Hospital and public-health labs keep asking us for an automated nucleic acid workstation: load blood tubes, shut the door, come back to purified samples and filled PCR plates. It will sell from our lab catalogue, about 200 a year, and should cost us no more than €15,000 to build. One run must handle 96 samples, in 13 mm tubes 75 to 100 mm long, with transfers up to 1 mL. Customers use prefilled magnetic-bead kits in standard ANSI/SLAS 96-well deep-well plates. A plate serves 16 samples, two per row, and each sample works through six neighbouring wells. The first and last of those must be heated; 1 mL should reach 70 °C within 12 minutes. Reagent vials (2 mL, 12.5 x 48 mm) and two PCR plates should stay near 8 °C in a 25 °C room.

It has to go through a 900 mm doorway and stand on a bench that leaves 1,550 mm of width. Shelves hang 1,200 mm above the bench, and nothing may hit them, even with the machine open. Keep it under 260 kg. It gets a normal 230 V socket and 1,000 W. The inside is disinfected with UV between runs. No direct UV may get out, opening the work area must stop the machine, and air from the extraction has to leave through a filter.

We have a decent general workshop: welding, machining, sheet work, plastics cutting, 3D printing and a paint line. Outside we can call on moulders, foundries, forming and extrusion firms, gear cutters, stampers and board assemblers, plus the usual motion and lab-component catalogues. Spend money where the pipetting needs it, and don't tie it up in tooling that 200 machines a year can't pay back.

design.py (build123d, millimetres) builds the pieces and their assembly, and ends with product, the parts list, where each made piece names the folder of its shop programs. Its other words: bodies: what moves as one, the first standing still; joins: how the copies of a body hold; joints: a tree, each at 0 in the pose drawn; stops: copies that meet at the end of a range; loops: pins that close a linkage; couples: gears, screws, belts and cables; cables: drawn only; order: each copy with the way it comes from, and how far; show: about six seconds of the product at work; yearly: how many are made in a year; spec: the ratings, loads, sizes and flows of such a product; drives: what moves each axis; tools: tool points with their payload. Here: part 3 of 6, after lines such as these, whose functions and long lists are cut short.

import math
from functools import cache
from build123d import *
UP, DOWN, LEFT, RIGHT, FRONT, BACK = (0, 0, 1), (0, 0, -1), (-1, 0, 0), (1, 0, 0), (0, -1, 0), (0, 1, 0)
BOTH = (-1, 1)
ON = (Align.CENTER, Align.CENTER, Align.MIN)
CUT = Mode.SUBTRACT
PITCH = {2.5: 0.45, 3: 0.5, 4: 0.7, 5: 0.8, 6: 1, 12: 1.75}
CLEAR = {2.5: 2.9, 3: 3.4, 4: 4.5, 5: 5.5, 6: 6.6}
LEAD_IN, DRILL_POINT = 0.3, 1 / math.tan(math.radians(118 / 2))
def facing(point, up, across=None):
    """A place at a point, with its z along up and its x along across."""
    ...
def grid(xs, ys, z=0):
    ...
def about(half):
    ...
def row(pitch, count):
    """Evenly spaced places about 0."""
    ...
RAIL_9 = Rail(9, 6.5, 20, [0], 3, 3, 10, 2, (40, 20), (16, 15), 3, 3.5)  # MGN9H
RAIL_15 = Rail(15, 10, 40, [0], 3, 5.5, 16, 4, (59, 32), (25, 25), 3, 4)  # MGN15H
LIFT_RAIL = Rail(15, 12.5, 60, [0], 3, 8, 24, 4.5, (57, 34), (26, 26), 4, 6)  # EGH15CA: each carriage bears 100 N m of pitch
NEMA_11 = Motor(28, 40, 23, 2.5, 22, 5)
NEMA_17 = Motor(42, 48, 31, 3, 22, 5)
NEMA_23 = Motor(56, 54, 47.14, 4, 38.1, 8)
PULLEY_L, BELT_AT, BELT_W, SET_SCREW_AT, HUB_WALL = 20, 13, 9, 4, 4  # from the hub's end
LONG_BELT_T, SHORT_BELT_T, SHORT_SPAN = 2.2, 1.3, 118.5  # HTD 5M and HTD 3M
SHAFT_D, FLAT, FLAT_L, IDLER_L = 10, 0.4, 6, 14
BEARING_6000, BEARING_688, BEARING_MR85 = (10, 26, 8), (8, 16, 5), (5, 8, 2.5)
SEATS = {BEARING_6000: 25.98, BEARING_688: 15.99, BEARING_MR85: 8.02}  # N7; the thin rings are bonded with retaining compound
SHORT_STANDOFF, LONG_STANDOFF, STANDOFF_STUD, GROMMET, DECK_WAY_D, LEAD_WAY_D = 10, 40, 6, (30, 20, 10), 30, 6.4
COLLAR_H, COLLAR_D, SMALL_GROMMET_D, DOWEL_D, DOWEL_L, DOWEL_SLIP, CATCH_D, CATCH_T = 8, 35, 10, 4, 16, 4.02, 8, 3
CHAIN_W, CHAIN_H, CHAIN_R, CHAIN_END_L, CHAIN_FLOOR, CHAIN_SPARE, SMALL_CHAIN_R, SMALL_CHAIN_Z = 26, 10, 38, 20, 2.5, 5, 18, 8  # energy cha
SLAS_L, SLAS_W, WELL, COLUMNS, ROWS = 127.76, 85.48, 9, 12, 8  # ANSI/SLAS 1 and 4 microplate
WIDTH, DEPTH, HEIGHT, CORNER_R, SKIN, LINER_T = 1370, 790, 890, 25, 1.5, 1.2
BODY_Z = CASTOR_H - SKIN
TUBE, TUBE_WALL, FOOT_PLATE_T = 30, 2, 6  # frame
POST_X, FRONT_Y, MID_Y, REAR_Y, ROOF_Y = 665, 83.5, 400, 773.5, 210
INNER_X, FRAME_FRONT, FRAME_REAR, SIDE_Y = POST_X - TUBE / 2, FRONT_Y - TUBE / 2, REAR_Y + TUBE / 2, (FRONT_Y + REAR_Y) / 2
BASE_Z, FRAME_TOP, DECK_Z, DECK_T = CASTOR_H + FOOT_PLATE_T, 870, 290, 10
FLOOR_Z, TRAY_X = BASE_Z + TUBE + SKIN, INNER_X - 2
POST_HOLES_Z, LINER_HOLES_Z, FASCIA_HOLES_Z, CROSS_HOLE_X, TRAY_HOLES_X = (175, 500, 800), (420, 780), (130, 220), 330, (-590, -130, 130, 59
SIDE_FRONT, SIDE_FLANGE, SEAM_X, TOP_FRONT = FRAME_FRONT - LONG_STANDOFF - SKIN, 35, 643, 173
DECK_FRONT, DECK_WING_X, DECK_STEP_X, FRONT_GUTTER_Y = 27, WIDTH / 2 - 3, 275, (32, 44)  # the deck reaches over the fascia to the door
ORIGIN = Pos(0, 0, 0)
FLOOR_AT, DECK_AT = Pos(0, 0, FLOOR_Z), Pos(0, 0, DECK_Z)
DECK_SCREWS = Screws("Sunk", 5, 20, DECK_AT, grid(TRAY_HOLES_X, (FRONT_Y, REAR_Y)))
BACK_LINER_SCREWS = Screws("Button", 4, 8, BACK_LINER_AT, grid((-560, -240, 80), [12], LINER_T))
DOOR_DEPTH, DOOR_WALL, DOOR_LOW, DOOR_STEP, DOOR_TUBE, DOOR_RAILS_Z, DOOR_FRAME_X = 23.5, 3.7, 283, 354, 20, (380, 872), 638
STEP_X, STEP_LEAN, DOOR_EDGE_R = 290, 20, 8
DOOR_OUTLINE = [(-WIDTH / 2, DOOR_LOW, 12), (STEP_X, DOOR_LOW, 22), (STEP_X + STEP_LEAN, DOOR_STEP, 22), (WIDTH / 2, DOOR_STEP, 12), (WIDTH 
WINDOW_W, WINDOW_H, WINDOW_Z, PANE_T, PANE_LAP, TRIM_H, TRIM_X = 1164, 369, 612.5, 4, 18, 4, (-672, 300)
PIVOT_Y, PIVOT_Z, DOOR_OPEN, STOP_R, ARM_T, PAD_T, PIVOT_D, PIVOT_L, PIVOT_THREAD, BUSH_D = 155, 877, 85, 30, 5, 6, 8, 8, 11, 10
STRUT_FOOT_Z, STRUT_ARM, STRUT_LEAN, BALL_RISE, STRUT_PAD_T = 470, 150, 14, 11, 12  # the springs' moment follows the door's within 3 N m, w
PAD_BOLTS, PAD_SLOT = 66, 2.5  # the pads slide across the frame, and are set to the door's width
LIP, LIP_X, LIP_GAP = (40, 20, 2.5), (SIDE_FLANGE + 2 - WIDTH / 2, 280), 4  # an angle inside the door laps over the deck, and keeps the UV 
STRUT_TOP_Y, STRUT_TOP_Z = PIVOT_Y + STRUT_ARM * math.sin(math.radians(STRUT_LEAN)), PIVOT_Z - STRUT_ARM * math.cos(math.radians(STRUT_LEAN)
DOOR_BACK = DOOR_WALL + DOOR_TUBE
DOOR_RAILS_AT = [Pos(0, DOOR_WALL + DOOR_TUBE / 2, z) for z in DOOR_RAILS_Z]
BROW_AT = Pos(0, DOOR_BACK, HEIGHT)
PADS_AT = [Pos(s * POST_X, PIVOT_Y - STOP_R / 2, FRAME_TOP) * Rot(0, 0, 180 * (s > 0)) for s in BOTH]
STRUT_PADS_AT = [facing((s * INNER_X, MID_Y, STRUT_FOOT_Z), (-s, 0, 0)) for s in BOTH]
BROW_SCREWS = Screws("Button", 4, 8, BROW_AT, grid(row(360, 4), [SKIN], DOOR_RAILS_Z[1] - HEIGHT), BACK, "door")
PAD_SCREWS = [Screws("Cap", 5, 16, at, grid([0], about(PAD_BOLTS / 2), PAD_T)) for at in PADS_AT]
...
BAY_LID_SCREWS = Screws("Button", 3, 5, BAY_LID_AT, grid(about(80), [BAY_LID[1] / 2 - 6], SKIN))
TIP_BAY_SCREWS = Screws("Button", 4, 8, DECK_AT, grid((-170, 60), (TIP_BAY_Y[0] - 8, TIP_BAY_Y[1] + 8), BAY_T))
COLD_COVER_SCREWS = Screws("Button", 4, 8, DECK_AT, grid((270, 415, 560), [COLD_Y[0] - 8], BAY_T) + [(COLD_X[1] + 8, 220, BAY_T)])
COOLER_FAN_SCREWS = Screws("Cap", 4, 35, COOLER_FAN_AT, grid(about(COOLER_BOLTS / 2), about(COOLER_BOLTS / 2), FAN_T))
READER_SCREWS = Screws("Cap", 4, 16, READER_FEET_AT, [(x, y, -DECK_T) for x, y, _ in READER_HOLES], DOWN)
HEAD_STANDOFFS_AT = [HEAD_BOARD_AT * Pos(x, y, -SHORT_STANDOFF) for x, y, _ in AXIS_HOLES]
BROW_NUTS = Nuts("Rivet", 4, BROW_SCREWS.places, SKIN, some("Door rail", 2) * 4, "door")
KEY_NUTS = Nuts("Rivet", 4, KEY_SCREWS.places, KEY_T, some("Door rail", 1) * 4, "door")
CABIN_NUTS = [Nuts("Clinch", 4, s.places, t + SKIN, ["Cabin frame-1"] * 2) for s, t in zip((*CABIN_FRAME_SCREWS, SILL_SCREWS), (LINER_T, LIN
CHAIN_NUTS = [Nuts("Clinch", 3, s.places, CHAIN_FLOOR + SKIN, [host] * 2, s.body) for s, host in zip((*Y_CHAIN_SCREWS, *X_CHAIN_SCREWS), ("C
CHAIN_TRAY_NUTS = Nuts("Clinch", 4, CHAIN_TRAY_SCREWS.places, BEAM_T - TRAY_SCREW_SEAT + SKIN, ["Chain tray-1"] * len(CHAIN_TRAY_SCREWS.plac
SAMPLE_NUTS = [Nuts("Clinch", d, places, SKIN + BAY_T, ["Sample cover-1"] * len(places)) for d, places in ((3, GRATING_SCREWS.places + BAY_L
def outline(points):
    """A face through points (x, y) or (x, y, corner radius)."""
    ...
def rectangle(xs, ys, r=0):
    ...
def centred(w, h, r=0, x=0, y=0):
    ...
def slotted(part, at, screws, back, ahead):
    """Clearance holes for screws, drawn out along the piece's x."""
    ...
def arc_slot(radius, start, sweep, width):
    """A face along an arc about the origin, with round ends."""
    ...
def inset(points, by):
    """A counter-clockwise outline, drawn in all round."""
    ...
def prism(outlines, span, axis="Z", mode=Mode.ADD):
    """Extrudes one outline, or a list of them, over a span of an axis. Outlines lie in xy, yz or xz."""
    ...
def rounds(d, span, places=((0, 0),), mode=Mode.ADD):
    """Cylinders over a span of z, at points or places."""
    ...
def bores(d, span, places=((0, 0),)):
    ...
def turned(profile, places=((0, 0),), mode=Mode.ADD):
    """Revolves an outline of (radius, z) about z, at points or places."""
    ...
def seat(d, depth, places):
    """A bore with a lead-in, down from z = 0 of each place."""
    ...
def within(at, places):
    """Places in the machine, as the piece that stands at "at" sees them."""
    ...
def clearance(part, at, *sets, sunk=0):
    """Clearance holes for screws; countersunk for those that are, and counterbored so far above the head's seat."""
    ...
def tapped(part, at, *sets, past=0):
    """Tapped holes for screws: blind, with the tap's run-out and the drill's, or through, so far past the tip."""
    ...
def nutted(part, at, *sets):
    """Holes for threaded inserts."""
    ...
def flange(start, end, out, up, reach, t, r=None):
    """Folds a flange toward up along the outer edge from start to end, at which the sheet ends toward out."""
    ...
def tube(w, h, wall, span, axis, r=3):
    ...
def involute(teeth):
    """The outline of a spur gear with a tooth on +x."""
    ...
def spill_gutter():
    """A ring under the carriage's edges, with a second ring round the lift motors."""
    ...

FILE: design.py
def make_deck():
    wing, (front, back) = FRAME_FRONT - 1.5, FRONT_GUTTER_Y
    with BuildPart() as deck:
        prism([(-DECK_WING_X, DECK_FRONT, 3), (DECK_STEP_X, DECK_FRONT, 3), (DECK_STEP_X, SHIELD_Y, 5), (DECK_WING_X, SHIELD_Y, 3), (DECK_WING_X, wing, 3), (TRAY_X, wing, 5), (TRAY_X, FRAME_REAR, 3),
               (-TRAY_X, FRAME_REAR, 3), (-TRAY_X, wing, 5), (-DECK_WING_X, wing, 3)], (-DECK_T, 0))
        prism(rectangle((10 - DECK_WING_X, DECK_STEP_X - 10), FRONT_GUTTER_Y, (back - front) / 2), (-GUTTER_DEEP, 0), mode=CUT)  # keeps drips from the front edge, and is wiped out
        prism(rectangle((FEED_MOTOR_X - 14, WIDTH), (FIELD_Y - 26.5, FIELD_Y + 26.5), 5), about(DECK_T), mode=CUT)
        prism(centred(CHUTE[0] + 0.4, CHUTE[1] + 0.4, 3.1, PORT_X, PORT_Y), (-CHUTE_SEAT, 0), mode=CUT)
        prism(spill_gutter(), (-GUTTER_DEEP, 0), mode=CUT)
        prism([centred(CHUTE[0] - 5, CHUTE[1] - 5, 5, PORT_X, PORT_Y), *[centred(SINK_W, w, w / 2, COOLER_X, y) for w, y in ((10, 105), (18, 230))]], about(DECK_T), mode=CUT)
        bores(11, about(DECK_T), [(DRIP_BOX_X, FIELD_Y - SPILL_Y)])
        bores(74, about(DECK_T), [(COOLER_X, PCR_Y)])
        bores(NEMA_23.pilot + 0.1, about(DECK_T), [(FIELD_X + x, FIELD_Y + LIFT_Y) for x in about(LIFT_X)])
        bores(DECK_WAY_D, about(DECK_T), DECK_WAYS.values())
        bores(4, about(DECK_T), within(DECK_AT, COLD_STANDOFFS_AT + TIP_POSTS_AT))
        clearance(deck, DECK_AT, DECK_SCREWS, FEED_BRACKET_SCREWS, FEED_END_SCREWS, TOWER_SCREWS, PORTAL_SCREWS, READER_SCREWS, FASCIA_LUG_SCREWS)
        tapped(deck, DECK_AT, BACK_LINER_SCREWS, CARRIAGE_RAIL_SCREWS, CARRIAGE_SENSOR_SCREW, CARRIAGE_BUFFERS, LIFT_MOTOR_SCREWS, HOOD_SCREWS, SHORT_LAMP_SCREWS[1], LANE_SCREWS, SAMPLE_COVER_SCREWS, TIP_BAY_SCREWS, COLD_COVER_SCREWS, COOLER_FAN_SCREWS,
               LOCK_SCREWS, HEAT_CHAIN_SCREWS[0], SHIELD_SCREWS, past=DECK_T)
    return deck.part


def make_screen_shield():
    left, top = STEP_X - 5, DOOR_STEP - GAP - DECK_Z
    with BuildPart() as shield:  # closes the fascia's raised end toward the work area
        prism([(left, 0), (DECK_WING_X, 0), (DECK_WING_X, top), (left + STEP_LEAN, top, 10), (left, 10)], (0, LINER_T), "Y")
        flange((left, 0, 0), (DECK_WING_X - 4, 0, 0), DOWN, BACK, SHIELD_FOOT, LINER_T)
        flange((DECK_WING_X, 0, 4), (DECK_WING_X, 0, top), RIGHT, BACK, SHIELD_FOOT, LINER_T)
        clearance(shield, SHIELD_AT, SHIELD_SCREWS)
    return shield.part


# ---- Door
def drafted(points, wall, below, height):
    """A drafted prism on an outline, wall inside it, from below the rim at z = 0."""
    return extrude(outline(inset(points, wall - below * math.tan(math.radians(FORM_DRAFT)))).translate((0, 0, -below)), height + below, UP, taper=FORM_DRAFT)


def door_body(wall=0, below=0, edge=DOOR_EDGE_R):
    """The door's skin, or what lies wall inside it."""
    with BuildPart() as body:
        drafted(DOOR_OUTLINE, wall, below, DOOR_DEPTH - wall)
        fillet(body.faces().sort_by(Axis.Z)[-1].edges(), edge - wall)
    return body.part


def make_door_shell():
    with BuildPart() as shell:
        add(door_body())
        add(door_body(DOOR_WALL, 1), mode=CUT)
        prism(centred(WINDOW_W, WINDOW_H, 12, 0, WINDOW_Z), (0, DOOR_DEPTH), mode=CUT)
    return shell.part


def make_pane():
    with BuildPart() as pane:
        prism(centred(WINDOW_W + 2 * PANE_LAP, WINDOW_H + 2 * PANE_LAP, 10), (0, PANE_T))
    return pane.part


def make_trim_strip():
    with BuildPart() as strip:
        prism(centred(TRIM_H, 1, 0, 0, 0.5), about((TRIM_X[1] - TRIM_X[0]) / 2), "X")
    return strip.part


def make_door_lip():
    reach, high, t = LIP
    with BuildPart() as lip:
        prism([(0, 0), (reach, 0), (reach, t), (t, t), (t, high), (0, high)], LIP_X, "X")
    return lip.part


def make_door_rail():
    with BuildPart() as rail:
        tube(DOOR_TUBE, DOOR_TUBE, TUBE_WALL, about(DOOR_FRAME_X), "X")
        nutted(rail, DOOR_RAILS_AT[1], BROW_NUTS)
        nutted(rail, DOOR_RAILS_AT[0], KEY_NUTS)
    return rail.part


def make_door_stile():
    with BuildPart() as stile:
        tube(DOOR_TUBE, DOOR_TUBE, TUBE_WALL, about((DOOR_RAILS_Z[1] - DOOR_RAILS_Z[0] - DOOR_TUBE) / 2), "Z")
        bores(3.4, (0, DOOR_TUBE), [facing((0, 0, 0), BACK)])  # vent for welding
    return stile.part

def make_door_arm():
    front, top = DOOR_WALL + 5 - PIVOT_Y, HEIGHT - SKIN - PIVOT_Z
    y, z = STRUT_TOP_Y - PIVOT_Y, STRUT_TOP_Z - PIVOT_Z
    with BuildPart() as arm:
        prism([(front, -135, 3), (front + 22, -135, 5), (front + 60, -52, 30), (-8, -52, 20), (y - 12, z - 16, 12), (y + 16, z - 12, 12), (30.5, -12, 10), (7, top, 9), (front + 22, top, 2), (front + 22, -19, 3), (front, -19, 3)], about(ARM_T / 2), "X")
        prism(arc_slot(STOP_R, 180, DOOR_OPEN, PIVOT_D + 0.2), about(ARM_T), "X", CUT)  # the stop pin ends the door's swing at both ends
        bores(BUSH_D, about(ARM_T), [facing((0, 0, 0), RIGHT)])
        bores(6, about(ARM_T), [facing((0, y, z), RIGHT)])
    return arm.part


def make_brow():
    with BuildPart() as brow:
        prism(rectangle(about(SEAM_X), (0, TOP_FRONT - GAP - DOOR_BACK)), (-SKIN, 0))
        flange((4 * SKIN - SEAM_X, 0, 0), (SEAM_X - 4 * SKIN, 0, 0), FRONT, DOWN, 27, SKIN)
        clearance(brow, BROW_AT, BROW_SCREWS)
    return brow.part


def make_pivot_pad():
    face, z = TUBE / 2 + PAD_T, PIVOT_Z - FRAME_TOP
    with BuildPart() as pad:
        prism(rectangle((-9, face), about(PAD_BOLTS / 2 + 8), 3), (0, PAD_T))
        prism(rectangle((face - PIVOT_THREAD - 7, face), about(STOP_R / 2 + 8), 3), (0, 2 * z))
        for d, depth in ((6, PIVOT_THREAD + 2), (6 - PITCH[6], PIVOT_THREAD + 4)):
            bores(d, (0, depth), [facing((face, y, z), LEFT) for y in about(STOP_R / 2)])
        slotted(pad, PADS_AT[0], PAD_SCREWS[0], PAD_SLOT, PAD_SLOT)
    return pad.part


def make_strut_pad():
    with BuildPart() as pad:
        prism(centred(64, TUBE, 4), (0, STRUT_PAD_T))
        bores(6, (0, STRUT_PAD_T))
        clearance(pad, STRUT_PADS_AT[0], STRUT_PAD_SCREWS[0])
    return pad.part


# ---- Fascia
def fascia_body(wall=0, below=0):
    """The fascia's skin, or what lies wall inside it: two pillars, and a recess that flows into them."""
    def section(y):
        crease, low = CREASE_X + (y - BODY_Z) * math.tan(math.radians(CREASE_LEAN)), FASCIA_DEPTH - RECESS
        points = [(-WIDTH, -30, 8), (WIDTH, -30, 8), (WIDTH, FASCIA_DEPTH, 8), (crease, FASCIA_DEPTH, 20), (crease - BLEND, low, 70), (PILLAR_X + BLEND, low, 70), (PILLAR_X, FASCIA_DEPTH, 20), (-WIDTH, FASCIA_DEPTH, 8)]
        return Plane.XZ.offset(-y).from_local_coords(outline(inset(points, wall)))

    with BuildPart() as body:
        drafted(FASCIA_OUTLINE, wall, below, FASCIA_DEPTH + 5)
        loft([section(BODY_Z - 10), section(DOOR_STEP + 10)], ruled=True, mode=Mode.INTERSECT)
        walls = [f for f in body.faces() if abs(f.normal_at().Z) < 0.1]
        fillet([e for f in walls for e in f.edges() if e.bounding_box().min.Z > 1], EDGE_R - wall)
    return body.part


def make_fascia():
    front = (5, FASCIA_DEPTH)
    with BuildPart() as fascia:
        add(fascia_body())
        add(fascia_body(FASCIA_WALL, 1), mode=CUT)
        prism(WASTE_OPENING, front, mode=CUT)
        prism(SCREEN_NOTCH, (FASCIA_DEPTH - RECESS, FASCIA_DEPTH), mode=CUT)
        bores(LAMP_BARREL + 0.2, front, [(LAMP_X, z) for z in LAMP_ZS])
        bores(BUTTON_BARREL + 0.2, front, [(LAMP_X, BUTTON_Z), (USB_X, USB_Z)])
        bores(STOP_BARREL + 0.2, front, [(STOP_X, STOP_Z)])
    return fascia.part


def make_fascia_peg():
    with BuildPart() as peg:
        rounds(20, (0, FRAME_FRONT - FASCIA_WALL))
        tapped(peg, FASCIA_PEGS_AT[0], FASCIA_SCREWS)
    return peg.part


def make_short_peg():
    with BuildPart() as peg:  # behind the recess
        rounds(16, (0, FRAME_FRONT - RECESS - FASCIA_WALL))
        tapped(peg, SHORT_PEGS_AT[0], SHORT_PEG_SCREWS)
    return peg.part


def make_fascia_lug():
    (wide, high), front, rim = FASCIA_LUG, RECESS + FASCIA_WALL, FASCIA_DEPTH + 2
    with BuildPart() as lug:  # reaches under the fascia's rim, and hangs it from the deck
        prism([(front, -high), (FRAME_FRONT, -high), (FRAME_FRONT, 0), (rim, 0), (rim, -8, 3), (front, -8)], about(wide / 2), "X")
        tapped(lug, FASCIA_LUGS_AT[0], FASCIA_LUG_SCREWS)
    return lug.part


def make_waste_door():
    with BuildPart() as door:
        prism(centred(WASTE_W, WASTE_H, 1), about(SKIN / 2))
        clearance(door, WASTE_DOOR_AT, HANDLE_SCREWS)
    return door.part


def make_waste_handle():
    with BuildPart() as handle:
        prism(centred(8, 68, 4), (0, 10))
        tapped(handle, HANDLE_AT, HANDLE_SCREWS)
    return handle.part


def make_track():
    groove = WASTE_W + WASTE_TRAVEL + 2
    with BuildPart() as track:  # it ribs the fascia, and bears on the frame
        prism(rectangle(about(groove / 2 + 6), (-TRACK_W / 2, FRAME_FRONT - TRACKS_AT[0].position.Y)), (GROOVE_DEEP - TRACK_H, GROOVE_DEEP))
        prism(centred(groove, 2.2, 1.1), (0, GROOVE_DEEP), mode=CUT)
    return track.part


def make_bezel():
    with BuildPart() as bezel:
        prism(centred(BEZEL_W, BEZEL_H, 7), (-BEZEL_T, 0))
        prism(centred(DISPLAY_W + 0.6, DISPLAY_H + 0.6, 4.3), (-BEZEL_T, -DISPLAY_Y), mode=CUT)
        prism(centred(ACTIVE_W, ACTIVE_H, 3), (-DISPLAY_Y, 0), mode=CUT)
    return bezel.part


def make_screen_plate():
    left, right = CROSS_HOLE_X - SCREEN_X - 12, INNER_X - SCREEN_X - 2
    low, high, ear = BASE_Z + 4 - SCREEN_Z, DECK_Z - DECK_T - 4 - SCREEN_Z, POST_HOLES_Z[0] - SCREEN_Z
    with BuildPart() as plate:
        prism([(left, low, 3), (right, low, 3), (right, ear - 15, 3), (right + TUBE, ear - 15, 3), (right + TUBE, ear + 15, 3), (right, ear + 15, 3), (right, high, 3), (left, high, 3)], (0, SKIN))
        prism(centred(*GROMMET), (0, SKIN), mode=CUT)
        clearance(plate, SCREEN_PLATE_AT, SCREEN_SCREWS, SCREEN_PLATE_SCREWS)
    return plate.part


def make_switch_block():
    with BuildPart() as block:  # holds the waste door's two switches behind the door's left edge
        prism(rectangle(about(7), (0, 80), 1), (0, 45))
        tapped(block, SWITCH_BLOCK_AT, SWITCH_BLOCK_SCREWS, WASTE_SENSOR_SCREWS)
    return block.part


def make_bin():
    (x, y), t = (BIN_W / 2, BIN_L / 2), 1
    with BuildPart() as box:  # takes a waste bag
        prism(centred(BIN_W, BIN_L), (0, t))
        for s in BOTH:
            flange((s * x, 3 - y, 0), (s * x, y - 3, 0), (s, 0, 0), UP, BIN_H, t)
            flange((3 - x, s * y, 0), (x - 3, s * y, 0), (0, s, 0), UP, BIN_H, t)
        prism(centred(80, 22, 11, 0, BIN_H - 28), (-y, t - y), "Y", CUT)
    return box.part


def make_waste_cabin():
    (left, right), (front, back), t, top = WASTE_CABIN_X, WASTE_CABIN_Y, WASTE_T, DECK_Z - DECK_T - 0.5 - FLOOR_Z
    bend, between = 2.5 * t, (left + t + WELD_GAP, right - t - WELD_GAP)
    with BuildPart() as cabin:  # a pan that walls off the bin, its lamp and the condensate from the electrics; its four corners butt, and are filled with sealant
        prism(rectangle(WASTE_CABIN_X, WASTE_CABIN_Y), (0, t))
        for x, out in ((left, LEFT), (right, RIGHT)):
            flange((x, front + bend, 0), (x, back - bend, 0), out, UP, top, t)
        for y, out, high in ((front, FRONT, WASTE_LIP), (back, BACK, top)):
            flange((left + bend, y, 0), (right - bend, y, 0), out, UP, high, t)
        prism([centred(2 * bend, 2 * bend, 0, x, y) for x in WASTE_CABIN_X for y in WASTE_CABIN_Y], (0, t), mode=CUT)  # bend reliefs
        for x in (left, right - t):
            prism(rectangle(WASTE_CABIN_Y, (bend, top)), (x, x + t), "X")
        for y, high in ((front, WASTE_LIP), (back - t, top)):
            prism(rectangle(between, (bend, high)), (y, y + t), "Y")
        prism(rectangle((0, FRAME_FRONT + TUBE + 1.5), (top - TUBE - 1.5, top + TUBE), 3), (left, right), "X", CUT)  # under the frame's tube
        for d, place in ((HOSE_GROMMET_D, HOSE_GROMMET_AT), (SMALL_GROMMET_D, SMALL_GROMMET_AT), (LEVEL_D + 0.2, LEVEL_SWITCH_AT)):
            bores(d, about(2 * t), within(FLOOR_AT, [place]))
        clearance(cabin, FLOOR_AT, WASTE_CABIN_SCREWS)
    return cabin.part


# ---- Gantry
def make_y_beam():
    with BuildPart() as beam:
        prism(centred(Y_BEAM_W, Y_BEAM_T, 0, 0, Y_BEAM_T / 2), (Y_BEAM_FRONT, FRAME_REAR), "Y")
        prism([centred(2 * Y_BEAM_W, TUBE + 4, 0, 0, y) for y in (ROOF_Y, REAR_Y)], (Y_BEAM_T - SHIM_T, Y_BEAM_T), mode=CUT)  # seats of the shims
        bores(DOWEL_D, (0, 2 * Y_BEAM_T), within(Y_BEAMS_AT[0], Y_PINS_AT[:len(Y_PIN_YS)]))  # the rail is pushed against these pins
        tapped(beam, Y_BEAMS_AT[1], Y_BEAM_SCREWS, past=Y_BEAM_T)
        tapped(beam, Y_BEAMS_AT[0], Y_RAIL_SCREWS[0], Y_SENSOR_SCREW, Y_BUFFERS)
        for at, plate, idler in zip(Y_BEAMS_AT, Y_PLATE_SCREWS, Y_IDLER_PLATE_SCREWS):  # on both flanks, so that one piece serves either side
            tapped(beam, at, plate, idler)
    return beam.part


def bearing_seat(bearing, place):
    """A seat down from the place, with a shoulder that touches the outer ring only."""
    seat(SEATS[bearing], bearing[2], [place])
    bores(bearing[1] - (4 if bearing[1] > 20 else 2), (-BEAM_T, 0), [place])


def make_shaft_plate():
    with BuildPart() as plate:
        prism(rectangle((-19, 23), about(27), 4), (0, PLATE_T))
        bearing_seat(BEARING_6000, Pos(0, 0, PLATE_T))
        clearance(plate, Y_PLATES_AT[1], Y_PLATE_SCREWS[1])
    return plate.part


def make_drive_plate():
    low = -Y_MOTOR_DROP - 32
    with BuildPart() as plate:
        prism([(low, -17, 4), (-24, -17, 5), (-24, -27, 4), (23, -27, 4), (23, 46, 4), (low, 46, 4)], (0, PLATE_T))
        bearing_seat(BEARING_6000, Pos(0, 0, PLATE_T))
        bores(NEMA_23.pilot + 1.4, (0, PLATE_T), [(-Y_MOTOR_DROP, Y_MOTOR_OFFSET)])  # room to tighten the belt
        clearance(plate, Y_PLATES_AT[0], Y_PLATE_SCREWS[0])
        tapped(plate, Y_PLATES_AT[0], Y_MOTOR_SCREWS, past=PLATE_T)
    return plate.part


def make_idler_plate():
    with BuildPart() as plate:
        prism(rectangle((-7, 23), about(IDLER_BOLTS / 2 + 11), 4), (0, PLATE_T))
        prism([centred(CLEAR[5], 12, CLEAR[5] / 2, Y_FIX_Z - Y_SHAFT_Z, y) for y in about(IDLER_BOLTS / 2)], (0, PLATE_T), mode=CUT)  # slots tighten the belt
        bores(6, (0, PLATE_T))
    return plate.part


def flats(at, sets):
    """Flats on a shaft for the tips of set screws."""
    with Locations(*within(at, [s.places[0] * Pos(0, 0, -s.length) for s in sets])):
        Box(FLAT_L, FLAT_L, 2 * FLAT, align=ON, mode=CUT)


def make_cross_shaft():
    with BuildPart() as bar:
        rounds(SHAFT_D, about(Y_PULLEY_X + PULLEY_L))
        flats(Y_SHAFT_AT, Y_PULLEY_SCREWS[:2])
    return bar.part


def make_jack_shaft():
    r, length = SHAFT_D / 2, 2 * PULLEY_L + BEAM_T
    with BuildPart() as bar:
        turned([(0, 0), (r - 0.5, 0), (r, 0.5), (r, length - 0.5), (r - 0.5, length), (0, length)])
        flats(X_SHAFT_AT, X_PULLEY_SCREWS)
    return bar.part


def make_hanger():
    step = Y_PULLEY_X - Y_RAIL_X - 2
    with BuildPart() as hanger:
        half = [(-Y_BEAM_W / 2, -HANGER_L / 2, 3), (64, -HANGER_L / 2, 3), (64, -20, 6), (82, -20, 3)]  # the gas spring passes beside the ends
        prism(half + [(x, -y, r) for x, y, r in half[::-1]], (-HANGER_T, 0))
        prism(rectangle((step, 90), about(HANGER_L)), (Y_CLAMP_Z - LONG_BELT_T - HANGER_Z, 0), mode=CUT)
        prism([rectangle((step, 90), (s * 20, s * HANGER_L), 6) for s in BOTH], (Y_CLAMP_Z - LONG_BELT_T - HANGER_Z - 2, 0), mode=CUT)  # passes under the idler
        prism(centred(18, 110, 6, 31), (-HANGER_T, 0), mode=CUT)
        clearance(hanger, HANGERS_AT[1], HANGER_SCREWS, sunk=HANGER_T)
        tapped(hanger, HANGERS_AT[1], Y_JAW_SCREWS, past=HANGER_T)
        tapped(hanger, HANGERS_AT[0], CHAIN_SHELF_SCREWS)
        for at in HANGERS_AT:
            clearance(hanger, at, HANG_SCREWS, sunk=HANGER_T)
    return hanger.part


def make_belt_jaw():
    with BuildPart() as jaw:
        prism(rectangle(about(15), (-5.5, 13)), (0, JAW_T))
        prism(rectangle(about(15), (11, 13)), (-LONG_BELT_T, 0))  # heel: the screws lever the grooves onto the belt
        prism([centred(3.2, 13, 1.6, x, -1.5) for x in row(5, 5)], (0, 2), mode=CUT)
        clearance(jaw, X_JAW_AT, X_JAW_SCREWS)
    return jaw.part


def make_belt_anvil():
    with BuildPart() as anvil:
        prism(rectangle(about(14), (-6, 14)), (-14.5, -LONG_BELT_T))
        tapped(anvil, X_JAW_AT, X_JAW_SCREWS, X_CLAMP_SCREWS)
    return anvil.part


def make_end_plate():
    with BuildPart() as plate:
        prism(rectangle([y - BEAM_Y for y in END_PLATE_Y], (0, HANGER_Z - HANGER_T - BEAM_Z)), about(PLATE_T / 2), "X")
        clearance(plate, END_PLATES_AT[1], END_SCREWS[1])
        tapped(plate, END_PLATES_AT[1], HANG_SCREWS)
    return plate.part


def make_x_beam():
    z = X_BELT_Z - BEAM_Z
    with BuildPart() as beam:
        prism(rectangle(about(BEAM_L / 2), (0, BEAM_H)), (0, BEAM_T), "Y")
        prism(centred(12, CLEAR[6], CLEAR[6] / 2, X_PULLEY_X - X_SPAN, z), (0, BEAM_T), "Y", CUT)  # the slot tightens the belt
        for y, way in ((0, FRONT), (BEAM_T, BACK)):
            seat(SEATS[BEARING_6000], BEAM_T / 2, [facing((X_PULLEY_X, y, z), way)])  # one bore right through, so that both bearings run in line
        prism(centred(28 + BELT_SLACK, 28, 14, X_PULLEY_X - SHORT_SPAN + BELT_SLACK / 2, z), (BEAM_T - 3, BEAM_T), "Y", CUT)  # clear of the motor's pulley
        prism([centred(4, high, 2, BEAM_MARK_X, z + rise) for high, rise in ((16, 12), (10, -14))], (0, 2), "Y", CUT)
        bores(DOWEL_D, (0, 2 * BEAM_T), within(BEAM_AT, X_PINS_AT))  # the rail lies on these pins
        clearance(beam, BEAM_AT, CHAIN_TRAY_SCREWS, sunk=TRAY_SCREW_SEAT)
        tapped(beam, BEAM_AT, X_RAIL_SCREWS, *END_SCREWS, X_STOP_SCREWS, BRIDGE_SCREWS, *X_BUFFERS, BALANCE_SCREWS)
    return beam.part


def make_balance_bar():
    length, thick, high = BALANCE_BAR
    with BuildPart() as bar:
        prism(centred(length, high), (0, thick))
        clearance(bar, BALANCE_BAR_AT, BALANCE_SCREWS)
    return bar.part


def make_x_stop():
    with BuildPart() as stop:
        prism(centred(X_STOP_W, 36, 2), (0, X_STOP_H))
        clearance(stop, X_STOP_AT, X_STOP_SCREWS, sunk=5)
        tapped(stop, X_STOP_AT, BUMPER_STUD)
    return stop.part


def make_motor_bridge():
    with BuildPart() as bridge:
        prism(rectangle((-43 - BELT_SLACK, 30), (-42, 30), 4), (0, BRIDGE_H))
        prism(rectangle((-29, 50), (-29, 50), 6), (BRIDGE_T, BRIDGE_H), mode=CUT)
        bores(NEMA_23.pilot + 0.1, (0, BRIDGE_T))
        tapped(bridge, X_MOTOR_AT, X_MOTOR_SCREWS, past=1)
        slotted(bridge, X_MOTOR_AT, BRIDGE_SCREWS, BELT_SLACK, 1)  # the belt goes on slack, and is tightened here
    return bridge.part


def make_cable_strip():
    way, fixed = STRIP_GROMMET_AT.position, Y_CHAIN_ENDS_AT[0].position.Y
    with BuildPart() as strip:  # lies on the roof tubes, and carries the Y chain's fixed end and its cables
        prism(rectangle(STRIP_X, (ROOF_Y - TUBE / 2 + 2, FRAME_REAR - 2)), (0, SKIN))
        for x, out in zip(STRIP_X, (LEFT, RIGHT)):
            flange((x, ROOF_Y + 20, 0), (x, REAR_Y - 5, 0), out, UP, 12, SKIN)
        prism(rectangle([Y_CHAIN_X + x for x in about(CHAIN_W / 2 + 2)], (fixed + 1, Y_CHAIN_Y + CHAIN_SPARE + CHAIN_R + CHAIN_H), 3), (0, SKIN), mode=CUT)  # the chain's bend travels here
        prism(centred(*GROMMET, way.X, way.Y), (0, SKIN), mode=CUT)
        prism([centred(3, 7, 1.5, way.X + x, y + 490) for x in about(14) for y in row(100, 5)], (0, SKIN), mode=CUT)  # for cable ties
        nutted(strip, STRIP_AT, CHAIN_NUTS[0])
        clearance(strip, STRIP_AT, STRIP_SCREWS)
    return strip.part


def make_chain_tray():
    left, right = CHAIN_TRAY_X
    with BuildPart() as tray:
        prism(rectangle(CHAIN_TRAY_X, CHAIN_TRAY_Y), (0, SKIN))
        for y, out, high in zip(CHAIN_TRAY_Y, (FRONT, BACK), (22, 12)):
            flange((left, y, 0), (right, y, 0), out, UP, high, SKIN)
        nutted(tray, CHAIN_TRAY_AT, CHAIN_NUTS[2], CHAIN_TRAY_NUTS)
    return tray.part


def make_chain_shelf():
    front, back = CHAIN_SHELF_Y
    with BuildPart() as shelf:  # carries the Y chain's moving end and its cables over the head
        prism([(0, front), (76, front, 10), (76, back, 3), (0, back)], (0, SKIN))
        flange((0, front, 0), (0, back, 0), LEFT, UP, 14, SKIN)
        clearance(shelf, CHAIN_SHELF_AT, CHAIN_SHELF_SCREWS)
        nutted(shelf, CHAIN_SHELF_AT, CHAIN_NUTS[1])
    return shelf.part


def make_chain_arm():
    (left, right), (end, lane, _) = CHAIN_ARM_X, within(CHAIN_ARM_AT, X_CHAIN_ENDS_AT)[1].position
    front, back = lane - CHAIN_W / 2, lane + CHAIN_W / 2
    with BuildPart() as arm:  # takes the X chain along with the head
        prism([(left, 0), (right, 0), (right, back, 8), (end, back, 2), (end, front, 2), (left, front, 2)], (-SKIN, 0))
        flange((left, 0, 0), (right, 0, 0), FRONT, DOWN, 17, SKIN)
        clearance(arm, CHAIN_ARM_AT, CHAIN_ARM_SCREWS)
        nutted(arm, CHAIN_ARM_AT, CHAIN_NUTS[3])
    return arm.part

# ---- Pipetting head
def make_back_plate():
    right, top, leg = COVER_X[1] - COVER_T, COVER_Z[1] - COVER_T, LEG_X + 6
    with BuildPart() as plate:
        prism([(BACK_LEFT, BACK_LOW, 10), (leg, BACK_LOW, 20), (leg, BACK_STEP_Z, 12), (right, BACK_STEP_Z, 3), (right, top, 3), (BACK_LEFT, top, 3)], (BACK_Y, BACK_Y + PLATE_T), "Y")
        prism(centred(16, 8, 4, -104, X_SENSOR_Z), (BACK_Y, BACK_Y + PLATE_T), "Y", CUT)  # way of the home switch's lead
        prism(rectangle(CABLE_NOTCH_X, (CHAIN_ARM_AT.position.Z, top + 10), 4), (BACK_Y, BACK_Y + PLATE_T), "Y", CUT)  # way of the X chain's cables
        bores(3, (-PLATE_T, 0), within(HEAD_AT, HEAD_STANDOFFS_AT))
        clearance(plate, HEAD_AT, X_BLOCK_SCREWS, sunk=PLATE_T)
        clearance(plate, HEAD_AT, X_CLAMP_SCREWS, CHANNEL_PLATE_SCREWS, SHELF_SCREWS)
        tapped(plate, HEAD_AT, COVER_TOP_SCREWS, COVER_SIDE_SCREWS)
        tapped(plate, HEAD_AT, X_SENSOR_SCREW, CHAIN_ARM_SCREWS, past=PLATE_T)
    return plate.part


def make_head_cover():
    (left, right), (low, top), y, bend = COVER_X, COVER_Z, COVER_Y, 3
    with BuildPart() as cover:
        prism([(left, low), (LEG_X, low, 16), (LEG_X, STEP_Z, 16), (right, STEP_Z), (right, top), (left, top)], (y, y + COVER_T), "Y")
        flange((left, y, low), (left, y, top - 7), LEFT, BACK, BACK_Y - y, COVER_T, bend)
        flange((right, y, STEP_Z), (right, y, top - 7), RIGHT, BACK, BACK_Y + PLATE_T - y, COVER_T, bend)
        flange((left + 7, y, top), (right - 7, y, top), UP, BACK, BACK_Y + PLATE_T - y, COVER_T, bend)
        bores(17, about(COVER_T), [facing((HEAD_LAMP_X, y, HEAD_LAMP_Z + z), BACK) for z in row(LAMP_PITCH, 4)])
        clearance(cover, HEAD_AT, COVER_TOP_SCREWS, COVER_SIDE_SCREWS)
    return cover.part


def make_lamp_strip():
    with BuildPart() as strip:
        prism(centred(208, 29, 9), (0, 1))
        bores(17, (0, 1), grid(row(LAMP_PITCH, 4), [0]))
    return strip.part


def make_diffuser():
    with BuildPart() as strip:
        prism(centred(DIFFUSER_L, DIFFUSER_W, 2), (0, DIFFUSER_T))
        bores(3, (0, DIFFUSER_T), LAMP_HOLES)
    return strip.part


def make_channel_plate():
    high, (wide, proud) = CHANNEL_PLATE_Z[1] - CHANNEL_PLATE_Z[0], DATUM_RIB
    with BuildPart() as plate:
        prism(rectangle(about(BACK_Y), (0, high)), (0, CHANNEL_PLATE_T), "X")
        prism([rectangle((y + RAIL_9.width / 2, y + RAIL_9.width / 2 + wide), (0, high)) for y in CHANNEL_SEATS], (-proud, 0), "X")  # the rails lie against these
        bores(ACCESS_D, (0, CHANNEL_PLATE_T), [facing((0, -y, PIPETTOR_HOLES_Z[0] - CHANNEL_PLATE_Z[0]), RIGHT) for y in CHANNEL_SEATS])  # a key reaches the screws of the pipettors opposite
        tapped(plate, CHANNEL_PLATES_AT[1], *Z_RAIL_SCREWS[1::2], *Z_SENSOR_SCREWS[1::2], *Z_BUFFERS[1::2], past=CHANNEL_PLATE_T)
        tapped(plate, CHANNEL_PLATES_AT[1], MOTOR_DECK_SCREWS)
        for at in CHANNEL_PLATES_AT:  # in both edges, so that one piece serves either side
            tapped(plate, at, CHANNEL_PLATE_SCREWS)
    return plate.part


def make_carrier():
    low, (inner, outer) = CARRIER_Z[0] - CARRIER_Z[1], [x - Z_SCREW_X for x in CARRIER_X]
    with BuildPart() as carrier:
        prism(rectangle((inner, outer), about(CARRIER_W / 2)), (low, 0))
        for edge, span in ((PIPETTOR_RIB / 2, (inner - DATUM_H, inner)), (RAIL_9.block[1] / 2, (outer, outer + DATUM_H))):  # pads for the pipettor's rib and the block's datum side
            prism([rectangle((edge, CARRIER_W / 2), [z - CARRIER_Z[1] for z in zs]) for zs in DATUM_ZS], span, "X")
        seat(NUT_BARREL + 0.2, -low, [ORIGIN])
        clearance(carrier, CARRIERS_AT[1], Z_NUT_SCREWS[1])
        clearance(carrier, CARRIERS_AT[1], CARRIER_SCREWS[1], sunk=10)
        tapped(carrier, CARRIERS_AT[1], PIPETTOR_SCREWS[1])
    return carrier.part


def make_motor_deck():
    with BuildPart() as plate:
        prism(centred(2 * (CHANNEL_PLATE_X + CHANNEL_PLATE_T), 2 * BACK_Y - 2, 3), (0, MOTOR_DECK_T))
        prism(centred(24, 80, 8), (0, MOTOR_DECK_T), mode=CUT)  # way of the pipettors' flat cables
        bores(LEAD_WAY_D, (0, MOTOR_DECK_T), within(MOTOR_DECK_AT, LEAD_BUSHES_AT))  # ways of the home switches' leads
        bores(NEMA_11.pilot + 0.1, (0, MOTOR_DECK_T), [(p.position.X, p.position.Y) for p in within(MOTOR_DECK_AT, Z_MOTORS_AT)])
        clearance(plate, MOTOR_DECK_AT, Z_MOTOR_SCREWS, sunk=1)
        clearance(plate, MOTOR_DECK_AT, MOTOR_DECK_SCREWS)
    return plate.part


def make_shelf():
    corners, y = rectangle((COVER_X[0] + 4, LEG_X), (-52, BACK_Y), 3), within(SHELF_AT, DRIP_BUFFER.places)[1].position.Y
    ear = [(LEG_X, y - EAR_W / 2 - EAR_L, 8), (LEG_X + EAR_L, y - EAR_W / 2, 3), (LEG_X + EAR_L, y + EAR_W / 2, 3), (LEG_X, y + EAR_W / 2 + EAR_L, 8)]
    with BuildPart() as shelf:
        prism([*corners[:2], *ear, *corners[2:]], (0, SHELF_T))
        bores(15, about(SHELF_T), within(SHELF_AT, [CAMERA_AT]))
        prism(centred(22, 10, 5, -116, 4), (0, SHELF_T), mode=CUT)  # cable way
        clearance(shelf, SHELF_AT, LUG_SCREWS, CAMERA_SCREWS)
        tapped(shelf, SHELF_AT, DRIP_RAIL_SCREWS, DRIP_SENSOR_SCREW, DRIP_BUFFER, past=SHELF_T)
        tapped(shelf, SHELF_AT, SHELF_SCREWS)
    return shelf.part


def make_motor_lug():
    with BuildPart() as lug:
        prism(rectangle((-16, SHELF_Z - DRIP_Z), about(23), 2), (0, LUG_T))
        bores(NEMA_11.pilot + 0.1, (0, LUG_T))
        clearance(lug, DRIP_MOTOR_AT, DRIP_MOTOR_SCREWS, sunk=1)
        tapped(lug, DRIP_MOTOR_AT, LUG_SCREWS)
    return lug.part


def make_drip_tray():
    (left, right), top, rim, low = DRIP_BODY_X, SHELF_Z - RAIL_9.height, 430, 421
    with BuildPart() as tray:
        prism([(left, 440), (right - 10, 440), (right - 10, low), (11, low), (11, rim), (right, rim), (right, top), (left, top)], (-38, 41), "Y")
        prism(centred(17, 72, 4, 0, 1), (low + 3, rim), mode=CUT)
        bores(NUT_BARREL + 0.2, (left - right, 0), within(HEAD_AT, [DRIP_NUT_AT]))
        clearance(tray, HEAD_AT, DRIP_NUT_SCREWS)
        clearance(tray, HEAD_AT, DRIP_TRAY_SCREWS, sunk=30)
    return tray.part


# ---- Plate carriage
def corner_foot(play=0):
    return rectangle((-CORNER_IN - play, CORNER_WALL + play), (-CORNER_IN - play, CORNER_WALL + play), 3 + play)


def make_carriage():
    with BuildPart() as plate:
        prism(centred(CARRIAGE_L, CARRIAGE_W, 5), (0, CARRIAGE_T))
        prism([centred(28, 14, 6, s * HEAT_WINDOW_X, s * HEAT_CHAIN_Y) for s in BOTH], (0, CARRIAGE_T), mode=CUT)  # ways of the heaters' leads
        extrude([place * outline(corner_foot(0.03)) for place in within(CARRIAGE_AT, CORNERS_AT)], CORNER_SINK, DOWN, mode=CUT)  # pockets locate the corners
        clearance(plate, CARRIAGE_AT, CARRIAGE_SCREWS, BAR_SCREWS, CORNER_SCREWS, sunk=5)
        tapped(plate, CARRIAGE_AT, NUT_BRACKET_SCREWS, HEAT_CHAIN_SCREWS[1])
    return plate.part


def cup(r, low, top):
    """The half section of a cup whose bottom is a V at the angle of a drill's point."""
    return [(0, low), (r, low + r * DRILL_POINT), (r, top), (0, top)]


def make_heating_bar():
    with BuildPart() as bar:
        prism(centred(BAR_W, BAR_L), (0, BAR_H))
        turned(cup(CUP_D / 2, BAR_H - CUP_DEEP, BAR_H), grid([0], row(WELL, ROWS)), CUT)
        tapped(bar, HEATERS_AT[0] * Pos(0, 0, HEATER_T), BAR_SCREWS)
    return bar.part


def nest_outline():
    """One corner of the ANSI/SLAS footprint with its play, which takes the standard's least radius."""
    return rectangle((-2 * CORNER_IN, NEST_PLAY), (-2 * CORNER_IN, NEST_PLAY), NEST_R)


def make_plate_corner():
    lead = NEST_LEAD / math.tan(math.radians(NEST_LEAD_ANGLE))
    with BuildPart() as corner:
        prism(corner_foot(), (-CORNER_SINK, CORNER_H))
        prism(nest_outline(), (CORNER_SEAT - 0.3, CORNER_H), mode=CUT)  # clear of the skirt, so that the plate lies on the bars
        extrude(outline(nest_outline()).translate((0, 0, CORNER_H - lead)), lead, UP, taper=-NEST_LEAD_ANGLE, mode=CUT)
        tapped(corner, CORNERS_AT[0], CORNER_SCREWS, past=CORNER_SINK / 2)
    return corner.part


def make_nut_bracket():
    with BuildPart() as bracket:
        prism(rectangle((1 - FEED_Z, RAIL_15.height + CARRIAGE_T - FEED_Z), about(22), 2), (-NUT_BRACKET_T, 0))
        seat(10.4, NUT_BRACKET_T, [ORIGIN])
        clearance(bracket, FEED_NUT_AT, NUT_BRACKET_SCREWS)
        tapped(bracket, FEED_NUT_AT, FEED_NUT_SCREWS, past=NUT_BRACKET_T)
    return bracket.part


def make_feed_bracket():
    with BuildPart() as bracket:
        prism([(-22, -23, 2), (-FEED_Z, -23, 3), (-FEED_Z, -38, 0), (22, -38, 3), (22, 38, 3), (-FEED_Z, 38, 0), (-FEED_Z, 23, 3), (-22, 23, 2)], (0, FEED_BRACKET_T))
        bores(NEMA_17.pilot + 0.1, (0, FEED_BRACKET_T))
        clearance(bracket, FEED_MOTOR_AT, FEED_MOTOR_SCREWS)
        tapped(bracket, FEED_MOTOR_AT, FEED_BRACKET_SCREWS)
    return bracket.part


def make_feed_end():
    with BuildPart() as block:
        prism(rectangle((-FEED_Z, 7), about(18), 1), (-12, 0))
        seat(SEATS[BEARING_MR85], BEARING_MR85[2], [ORIGIN])
        bores(CLEAR[6], (-12, 0))
        tapped(block, FEED_END_AT, FEED_END_SCREWS)
    return block.part


# ---- Extractor
def make_spindle():
    shaft_r, collar_r, bore_r, top = SPINDLE_D / 2, SPINDLE_COLLAR / 2, SPINDLE_BORE / 2, GEAR_ROOM + LID_T - 1
    mouth = (SPINDLE_MOUTH / 2 - bore_r) / math.tan(math.radians(MOUTH_ANGLE))
    with BuildPart() as spindle:
        turned([(bore_r, -SPINDLE_NOSE), (NOSE_D / 2, -SPINDLE_NOSE), (shaft_r, NOSE_CONE - SPINDLE_NOSE), (shaft_r, 0), (collar_r, 0), (collar_r, GEAR_ROOM - 0.1), (shaft_r, GEAR_ROOM - 0.1), (shaft_r, top - 1), (shaft_r - TOP_EASE, top),
                (SPINDLE_MOUTH / 2, top), (bore_r, top - mouth)])
        prism(involute(SPINDLE_TEETH), (GEAR_Z, GEAR_Z + GEAR_W))
        bores(SPINDLE_BORE, (-SPINDLE_NOSE, top))
    return spindle.part


def make_spin_wheel():
    top = GEAR_ROOM - GEAR_Z - 0.5
    with BuildPart() as wheel:
        prism(involute(WHEEL_TEETH), (0, GEAR_W))
        rounds(NEMA_17.shaft + 2 * WHEEL_WALL, (0, top))
        bores(NEMA_17.shaft, (0, top))
        bores(3, (D_FLAT - WHEEL_WALL - 1, D_FLAT + 1), within(WHEELS_AT[-1], WHEEL_SCREWS[-1].places))
    return wheel.part


def make_spindle_tray():
    top = TRAY_FLOOR + GEAR_ROOM
    with BuildPart() as tray:  # one gear box for each bank of sixteen
        prism(centred(TRAY_W, BOX_L, 3), (0, top))
        prism(centred(68, 78, 5), (TRAY_FLOOR, top), mode=CUT)
        bores(SEATS[BEARING_MR85], (TRAY_FLOOR - BEARING_MR85[2], TRAY_FLOOR), BANK_SPINDLES)
        bores(CLEAR[6], (0, TRAY_FLOOR), BANK_SPINDLES)
        bores(DOWEL_D, (0, top), DOWELS + TRAY_DOWELS)
        tapped(tray, TRAYS_AT[0], TRAY_SCREWS, LID_SCREWS[0])
    return tray.part


def make_spindle_lid():
    with BuildPart() as lid:
        prism(centred(LID_W, BOX_L, 4), (0, LID_T))
        bores(SEATS[BEARING_MR85], (0, BEARING_MR85[2]), BANK_SPINDLES)
        bores(CLEAR[6], (0, LID_T), BANK_SPINDLES)
        bores(NEMA_17.pilot + 0.1, (0, LID_T), [(0, SPIN_Y)])
        bores(DOWEL_SLIP, (0, LID_T), DOWELS)
        clearance(lid, LIDS_AT[0], SPIN_MOTOR_SCREWS[0], sunk=5)
        clearance(lid, LIDS_AT[0], LID_SCREWS[0])
    return lid.part


def lift_plate(thickness, side):
    """What the two lift frames share: the seat of their own ball nut, a window for the other's, and the holes for the bracket's dowels."""
    prism(rectangle(about(FRAME_W / 2), (FRAME_FRONT_Y, BRACKET_Y), 6), (0, thickness))
    bores(BALL_NUT_D + 0.1, (0, thickness), [(side * LIFT_X, LIFT_Y)])
    prism(centred(41, 28, 8, -side * LIFT_X, LIFT_Y), (0, thickness), mode=CUT)
    bores(DOWEL_SLIP, (0, thickness), [(x, BRACKET_Y + y) for x, y, _ in BRACKET_DOWELS])


def make_sleeve_holder():
    with BuildPart() as holder:
        lift_plate(RIM_T, -1)
        prism([centred(LID_W + 1, 2 * BANK_YS[-1] + BOX_L + 1, 4, x) for x in BANK_XS], (0, RIM_T), mode=CUT)
        prism([rectangle(about(BANK_XS[1] - LID_W / 2 + 6), about(FRAME_W)), rectangle(about(60), (BANK_YS[-1] + 35, BRACKET_Y - BRACKET_T), 6)], (LID_T, RIM_T), mode=CUT)  # way of the motors' cables between the stiff rims
        bores(DOWEL_SLIP, (0, 2 * RIM_T), within(LID_AT, TRAY_DOWELS_AT))
        clearance(holder, LID_AT, TRAY_SCREWS, SLEEVE_HOLDER_SCREWS, BALL_NUT_SCREWS[0], sunk=RIM_T)
    return holder.part


def motor_window(side, x=0, y=0):
    """Outlines that pass a bank's spin motor, and its lead behind it."""
    wide, deep = LEAD_NOTCH
    return [centred(side, side, 4, x, y + SPIN_Y), rectangle((x - wide / 2, x + wide / 2), (y + SPIN_Y, y + SPIN_Y + NEMA_17.side / 2 + deep), 4)]


def make_magnet_holder():
    with BuildPart() as holder:
        lift_plate(HOLDER_T, 1)
        prism([window for x, y in BANKS for window in motor_window(48, x, y)] + [centred(44, 72, 8, 0, y) for y in BANK_YS], (0, HOLDER_T), mode=CUT)
        bores(DOWEL_SLIP, (0, 2 * HOLDER_T), within(HOLDER_AT, RACK_DOWELS_AT))
        clearance(holder, HOLDER_AT, RACK_SCREWS, HOLDER_SCREWS, BALL_NUT_SCREWS[1])
    return holder.part


def make_magnet_rack():
    with BuildPart() as rack:
        prism(centred(66, 84, 4), (-RACK_T, 0))
        prism(motor_window(46), (-RACK_T, 0), mode=CUT)
        bores(ROD_SEAT, (-RACK_T, 0), BANK_SPINDLES)
        bores(DOWEL_D, (-RACK_T, 0), RACK_DOWELS)
        tapped(rack, RACKS_AT[0], RACK_SCREWS, past=RACK_T)
    return rack.part


def make_magnet_rod():
    r, shank = ROD_D / 2, ROD_SHANK / 2
    with BuildPart() as rod:  # slips into a reamed seat up to its shoulder; the retaining compound cures while a gauge plate holds a rack's sixteen magnets on their grid
        turned([(0, -ROD_L), (r, -ROD_L), (r, 0), (shank, 0), (shank, ROD_SHANK_L - LEAD_IN), (shank - LEAD_IN, ROD_SHANK_L), (0, ROD_SHANK_L)])
        bores(MAGNET_SEAT, (-ROD_L, MAGNET_HELD - ROD_L))
    return rod.part


def make_lift_bracket():
    with BuildPart() as bracket:
        prism(rectangle(about(LIFT_RAIL_X + 20), (-BRACKET_H, 0), 2), (-BRACKET_T, 0), "Y")
        prism(rectangle(about(LIFT_RAIL_X - LIFT_RAIL.block[1] / 2 - 0.02), (-BRACKET_H, 0)), (0, 2), "Y")  # fits between the blocks, and centres both frames alike
        prism(centred(120, 24, 8, 0, -38), about(BRACKET_T), "Y", CUT)
        for d, depth in ((DOWEL_D, DOWEL_L / 2 + 3), (DOWEL_D - 0.2, DOWEL_L / 2 + 5)):  # the drill goes deeper than the reamer
            bores(d, (-depth, 0), BRACKET_DOWELS)
        clearance(bracket, SLEEVE_BRACKET_AT, SLEEVE_BLOCK_SCREWS, sunk=BRACKET_T)
        tapped(bracket, SLEEVE_BRACKET_AT, SLEEVE_HOLDER_SCREWS)
    return bracket.part


def make_tower():
    with BuildPart() as tower:
        prism(rectangle(about(TOWER_W / 2), (0, TOWER_TOP - DECK_Z), 2), (0, TOWER_T), "Y")
        prism(centred(110, 250, 15, 0, 175), (0, TOWER_T), "Y", CUT)  # way of the exhaust air and the spin cables
        tapped(tower, TOWER_AT, LIFT_RAIL_SCREWS, TOWER_SCREWS, TOP_BRIDGE_SCREWS, LIFT_SENSOR_SCREWS, LIFT_BUFFERS)
    return tower.part


def make_top_bridge():
    with BuildPart() as bridge:
        prism(rectangle(about(60), (-16, TOWER_Y + TOWER_T - LIFT_Y), 5), (0, PLATE_T))
        for x in about(LIFT_X):
            bearing_seat(BEARING_688, Pos(x, 0, PLATE_T))
        clearance(bridge, TOP_BRIDGE_AT, TOP_BRIDGE_SCREWS)
    return bridge.part


def make_screw_collar():
    r, neck, bore = (NEMA_23.pilot + 0.1 + COLLAR_PRESS) / 2, NECK_D / 2, NECK_BORE / 2
    with BuildPart() as collar:  # plugs the deck over a lift motor, and sheds drips; its neck ends above the carriage
        turned([(bore, COLLAR_LOW), (r - 0.5, COLLAR_LOW), (r, COLLAR_LOW + 0.5), (r, COLLAR_RIM), (neck, COLLAR_RIM + COLLAR_SLOPE), (neck, NECK_H), (bore, NECK_H)])
    return collar.part


# ---- Cabin
def make_hood():
    x, back, y0, t = CABIN_W / 2, CABIN_REAR - HOOD_Y, HOOD_Y, LINER_T
    with BuildPart() as hood:  # it reaches the rear panel, so that the exhaust draws from the cabin alone
        prism(rectangle(about(x), (0, back)), (-t, 0))
        for s in BOTH:
            flange((s * x, 4, 0), (s * x, back, 0), (s, 0, 0), DOWN, CABIN_H, t)
        flange((4 - x, 0, 0), (x - 4, 0, 0), FRONT, DOWN, HOOD_LIP, t)
        prism(centred(GATE_W, 2 * GATE_H, 3, FIELD_Y - y0, -CABIN_H), (-x, t - x), "X", CUT)
        prism(centred(50, 64, 8, FIELD_Y - y0, -CABIN_H), (x - t, x), "X", CUT)  # the feed screw passes here
        for s in BOTH:
            for a, b in CABIN_FEET_Y:
                flange((s * (x - t), a - y0, -CABIN_H), (s * (x - t), b - y0, -CABIN_H), DOWN, (s, 0, 0), 16, t)
        clearance(hood, HOOD_AT, HOOD_SCREWS, *CABIN_FRAME_SCREWS)
    return hood.part


def make_cabin_frame():
    x, top = CABIN_W / 2 - LINER_T, CABIN_H - HOOD_LIP - 0.5
    with BuildPart() as frame:  # its hatch opens on the spindles
        prism(rectangle(about(x), (0, top)), (0, SKIN), "Y")
        for s in BOTH:
            flange((s * x, 0, 3), (s * x, 0, top), (s, 0, 0), BACK, 22, SKIN)
        prism(centred(*HATCH, 10, 0, HATCH_Z), (0, SKIN), "Y", CUT)
        nutted(frame, CABIN_FRAME_AT, *CABIN_NUTS)
    return frame.part

def lamp_windows():
    """The signs for heating, mixing, magnet and waiting, each as outlines about its own middle."""
    wave = [(0, -7, 1), (2, -1, 8), (-2, 8, 8), (0, 14, 1)]
    heat = [[(at + x + s * 1.7, y, r) for s in BOTH for x, y, r in wave[::s]] for at in row(7.5, 3)] + [centred(21, 4, 1, 0, -12)]
    arrow = [(14, 2, 0), (9, 14, 11), (-6, 14, 9), (-10, 9.5, 0), (-14, 11, 0), (-14, 2, 0), (-4, 3, 0), (-6.5, 6.5, 0), (-4, 9, 5), (6, 9, 7), (9, 2, 0)]
    mix = [[(s * x, s * y, r) for x, y, r in arrow] for s in BOTH]
    magnet = [[(-11, -7, 0), (-6, -7, 0), (-6, 9, 6), (6, 9, 6), (6, -7, 0), (11, -7, 0), (11, 14, 11), (-11, 14, 11)], *[centred(5, 4, 1, x, -12) for x in about(8.5)]]
    glass = [(10, 14, 1), (10, 11, 1), (8, 11, 0), (8, 6, 5), (1.5, 0, 1)]
    side = [*glass, *[(x, -y, r) for x, y, r in glass[-2::-1]]]
    return heat, mix, magnet, [[(s * x, s * y, r) for s in BOTH for x, y, r in side]]


def make_cabin_front():
    with BuildPart() as front:
        prism(rectangle(about(CABIN_W / 2), (CABIN_SILL, CABIN_H), 2), (0, CABIN_FRONT_T))
        for at, sign in zip(row(LAMP_PITCH, 4), lamp_windows()):
            prism([[(ICON_X - CABIN_X + at + x, ICON_Z - DECK_Z + y, r) for x, y, r in points] for points in sign], (0, CABIN_FRONT_T), mode=CUT)
    return front.part


def make_portal():
    y, gate, slot = PORTAL_W / 2, GATE_W / 2, [SHUTTER_SCREW_Y + v for v in about(15)]
    with BuildPart() as portal:
        prism([(-y, 0), (-gate, 0), (-gate, GATE_H, 4), (gate, GATE_H, 4), (gate, 0), (y, 0), (y, 140, 5), (65, 150, 10), (65, PORTAL_H), (slot[1], PORTAL_H), (slot[1], 108, 6), (slot[0], 108, 6), (slot[0], PORTAL_H), (-38, PORTAL_H), (-38, 150, 10), (-y, 140, 5)], (0, PORTAL_T), "X")
        tapped(portal, PORTAL_AT, SHUTTER_RAIL_SCREWS, SHUTTER_SENSOR_SCREW, SHUTTER_BUFFER, SHORT_LAMP_SCREWS[0], past=PORTAL_T)
        tapped(portal, PORTAL_AT, PORTAL_SCREWS, SHUTTER_PLATE_SCREWS)
    return portal.part


def make_cabin_door():
    y, high, top = GATE_W / 2 + 8, GATE_H + 10, SHUTTER_CARRIER_AT.position.Z - SHUTTER_AT.position.Z - CARRIER_Z[1]
    with BuildPart() as door:
        prism([(-y, 0, 3), (y, 0, 3), (y, high, 3), (48, high, 8), (48, 200, 4), (-26, 200, 4), (-26, high, 8), (-y, high, 3)], (-SHUTTER_T, 0), "X")
        prism([centred(2 * HEAT_CHAIN_Y + 14, 28, 2), *[centred(RAIL_15.width + 2, 2 * RAIL_15.high, 1, at) for at in about(CARRIAGE_RAIL_Y)]], (-SHUTTER_T, 0), "X", CUT)  # it shuts over screw, chains and rails; the cabin's air comes in here
        prism([centred(4, b - a + 2, 1, SHUTTER_SCREW_Y - CARRIER_W / 2 + 1, top + (a + b) / 2) for a, b in DATUM_ZS], (-SHUTTER_T, 0), "X", CUT)  # room for the carrier's pads
        clearance(door, SHUTTER_AT, SHUTTER_SCREWS)
        tapped(door, SHUTTER_AT, SHUTTER_CARRIER_SCREWS, past=1)
    return door.part


def make_door_motor_plate():
    with BuildPart() as plate:
        prism(centred(33, 60, 3), (0, MOTOR_DECK_T))
        bores(NEMA_11.pilot + 0.1, (0, MOTOR_DECK_T))
        clearance(plate, SHUTTER_PLATE_AT, SHUTTER_MOTOR_SCREWS, sunk=1)
        clearance(plate, SHUTTER_PLATE_AT, SHUTTER_PLATE_SCREWS)
    return plate.part


# ---- Deck fittings
def wall(start, end, out, height, foot=None):
    """A bay cover's wall, folded down to the deck, with a foot turned outward between two points along it."""
    flange((*start, 0), (*end, 0), out, DOWN, height, BAY_T)
    if foot:
        a, b = [Vector(*p, -height) - Vector(out) * BAY_T for p in foot]
        flange(a, b, DOWN, out, BAY_FOOT + BAY_T, BAY_T)


def make_sample_cover():
    (left, right), (front, back), (notch_x, notch_y) = SAMPLE_X, SAMPLE_Y, SAMPLE_NOTCH
    with BuildPart() as cover:
        prism([(left, front), (notch_x, front), (notch_x, notch_y), (right, notch_y), (right, back), (left, back)], (-BAY_T, 0))
        for x, y, out in ((left, front, LEFT), (right, notch_y, RIGHT)):
            wall((x, y), (x, back), out, BAY_H, [(x, y), (x, back)])
        prism([centred(LANES * LANE_PITCH, TUBES * TUBE_PITCH + 2, 5, LANE_X, TUBE_Y), centred(BAY_LID[0] - 36, BAY_LID[1] - 28, 5, BAY_LID_X, BAY_LID_Y)], (-BAY_T, 0), mode=CUT)
        bores(14, (-BAY_T, 0), [(PORT_X, PORT_Y + y) for y in row(CHANNEL_PITCH, 4)])  # waste ports
        bores(4.5, (-BAY_T, 0), [(-515, 265)])
        nutted(cover, SAMPLE_COVER_AT, *SAMPLE_NUTS)
        clearance(cover, SAMPLE_COVER_AT, SAMPLE_COVER_SCREWS)
    return cover.part


def make_grating():
    with BuildPart() as grating:
        prism(centred(LANES * LANE_PITCH + 14, TUBES * TUBE_PITCH + 26, 5), (0, SKIN))
        prism([centred(LANES * LANE_PITCH - 8, 11, 5.5, 0, y) for y in row(TUBE_PITCH, TUBES)], (0, SKIN), mode=CUT)
        clearance(grating, GRATING_AT, GRATING_SCREWS)
    return grating.part


def make_bay_lid():
    with BuildPart() as lid:
        prism(centred(*BAY_LID, 5), (0, SKIN))
        prism([centred(4, 130, 2, x) for x in row(15, 12)], (0, SKIN), mode=CUT)
        bores(CLEAR[4], (-SKIN, 0), within(BAY_LID_AT, [LID_KNOB_AT]))
        clearance(lid, BAY_LID_AT, BAY_LID_SCREWS)
    return lid.part


def make_chute():
    with BuildPart() as chute:
        tube(*CHUTE, (0, BAY_H - BAY_T + CHUTE_SEAT), "Z")
    return chute.part


def make_lane_plate():
    with BuildPart() as plate:
        prism(rectangle(about(84), LANE_Y, 4), (0, LANE_PLATE_T))
        prism([rectangle((x - RACK_W / 2 - 0.2, x + RACK_W / 2 + 0.2), (0, RACK_Y[1] + 0.5), 4) for x in row(LANE_PITCH, LANES)], (LANE_PLATE_T - LANE_DEEP, LANE_PLATE_T), mode=CUT)
        clearance(plate, LANES_AT, LANE_SCREWS)
        tapped(plate, LANES_AT, LANE_STOP_SCREWS[0], past=LANE_PLATE_T)
    return plate.part
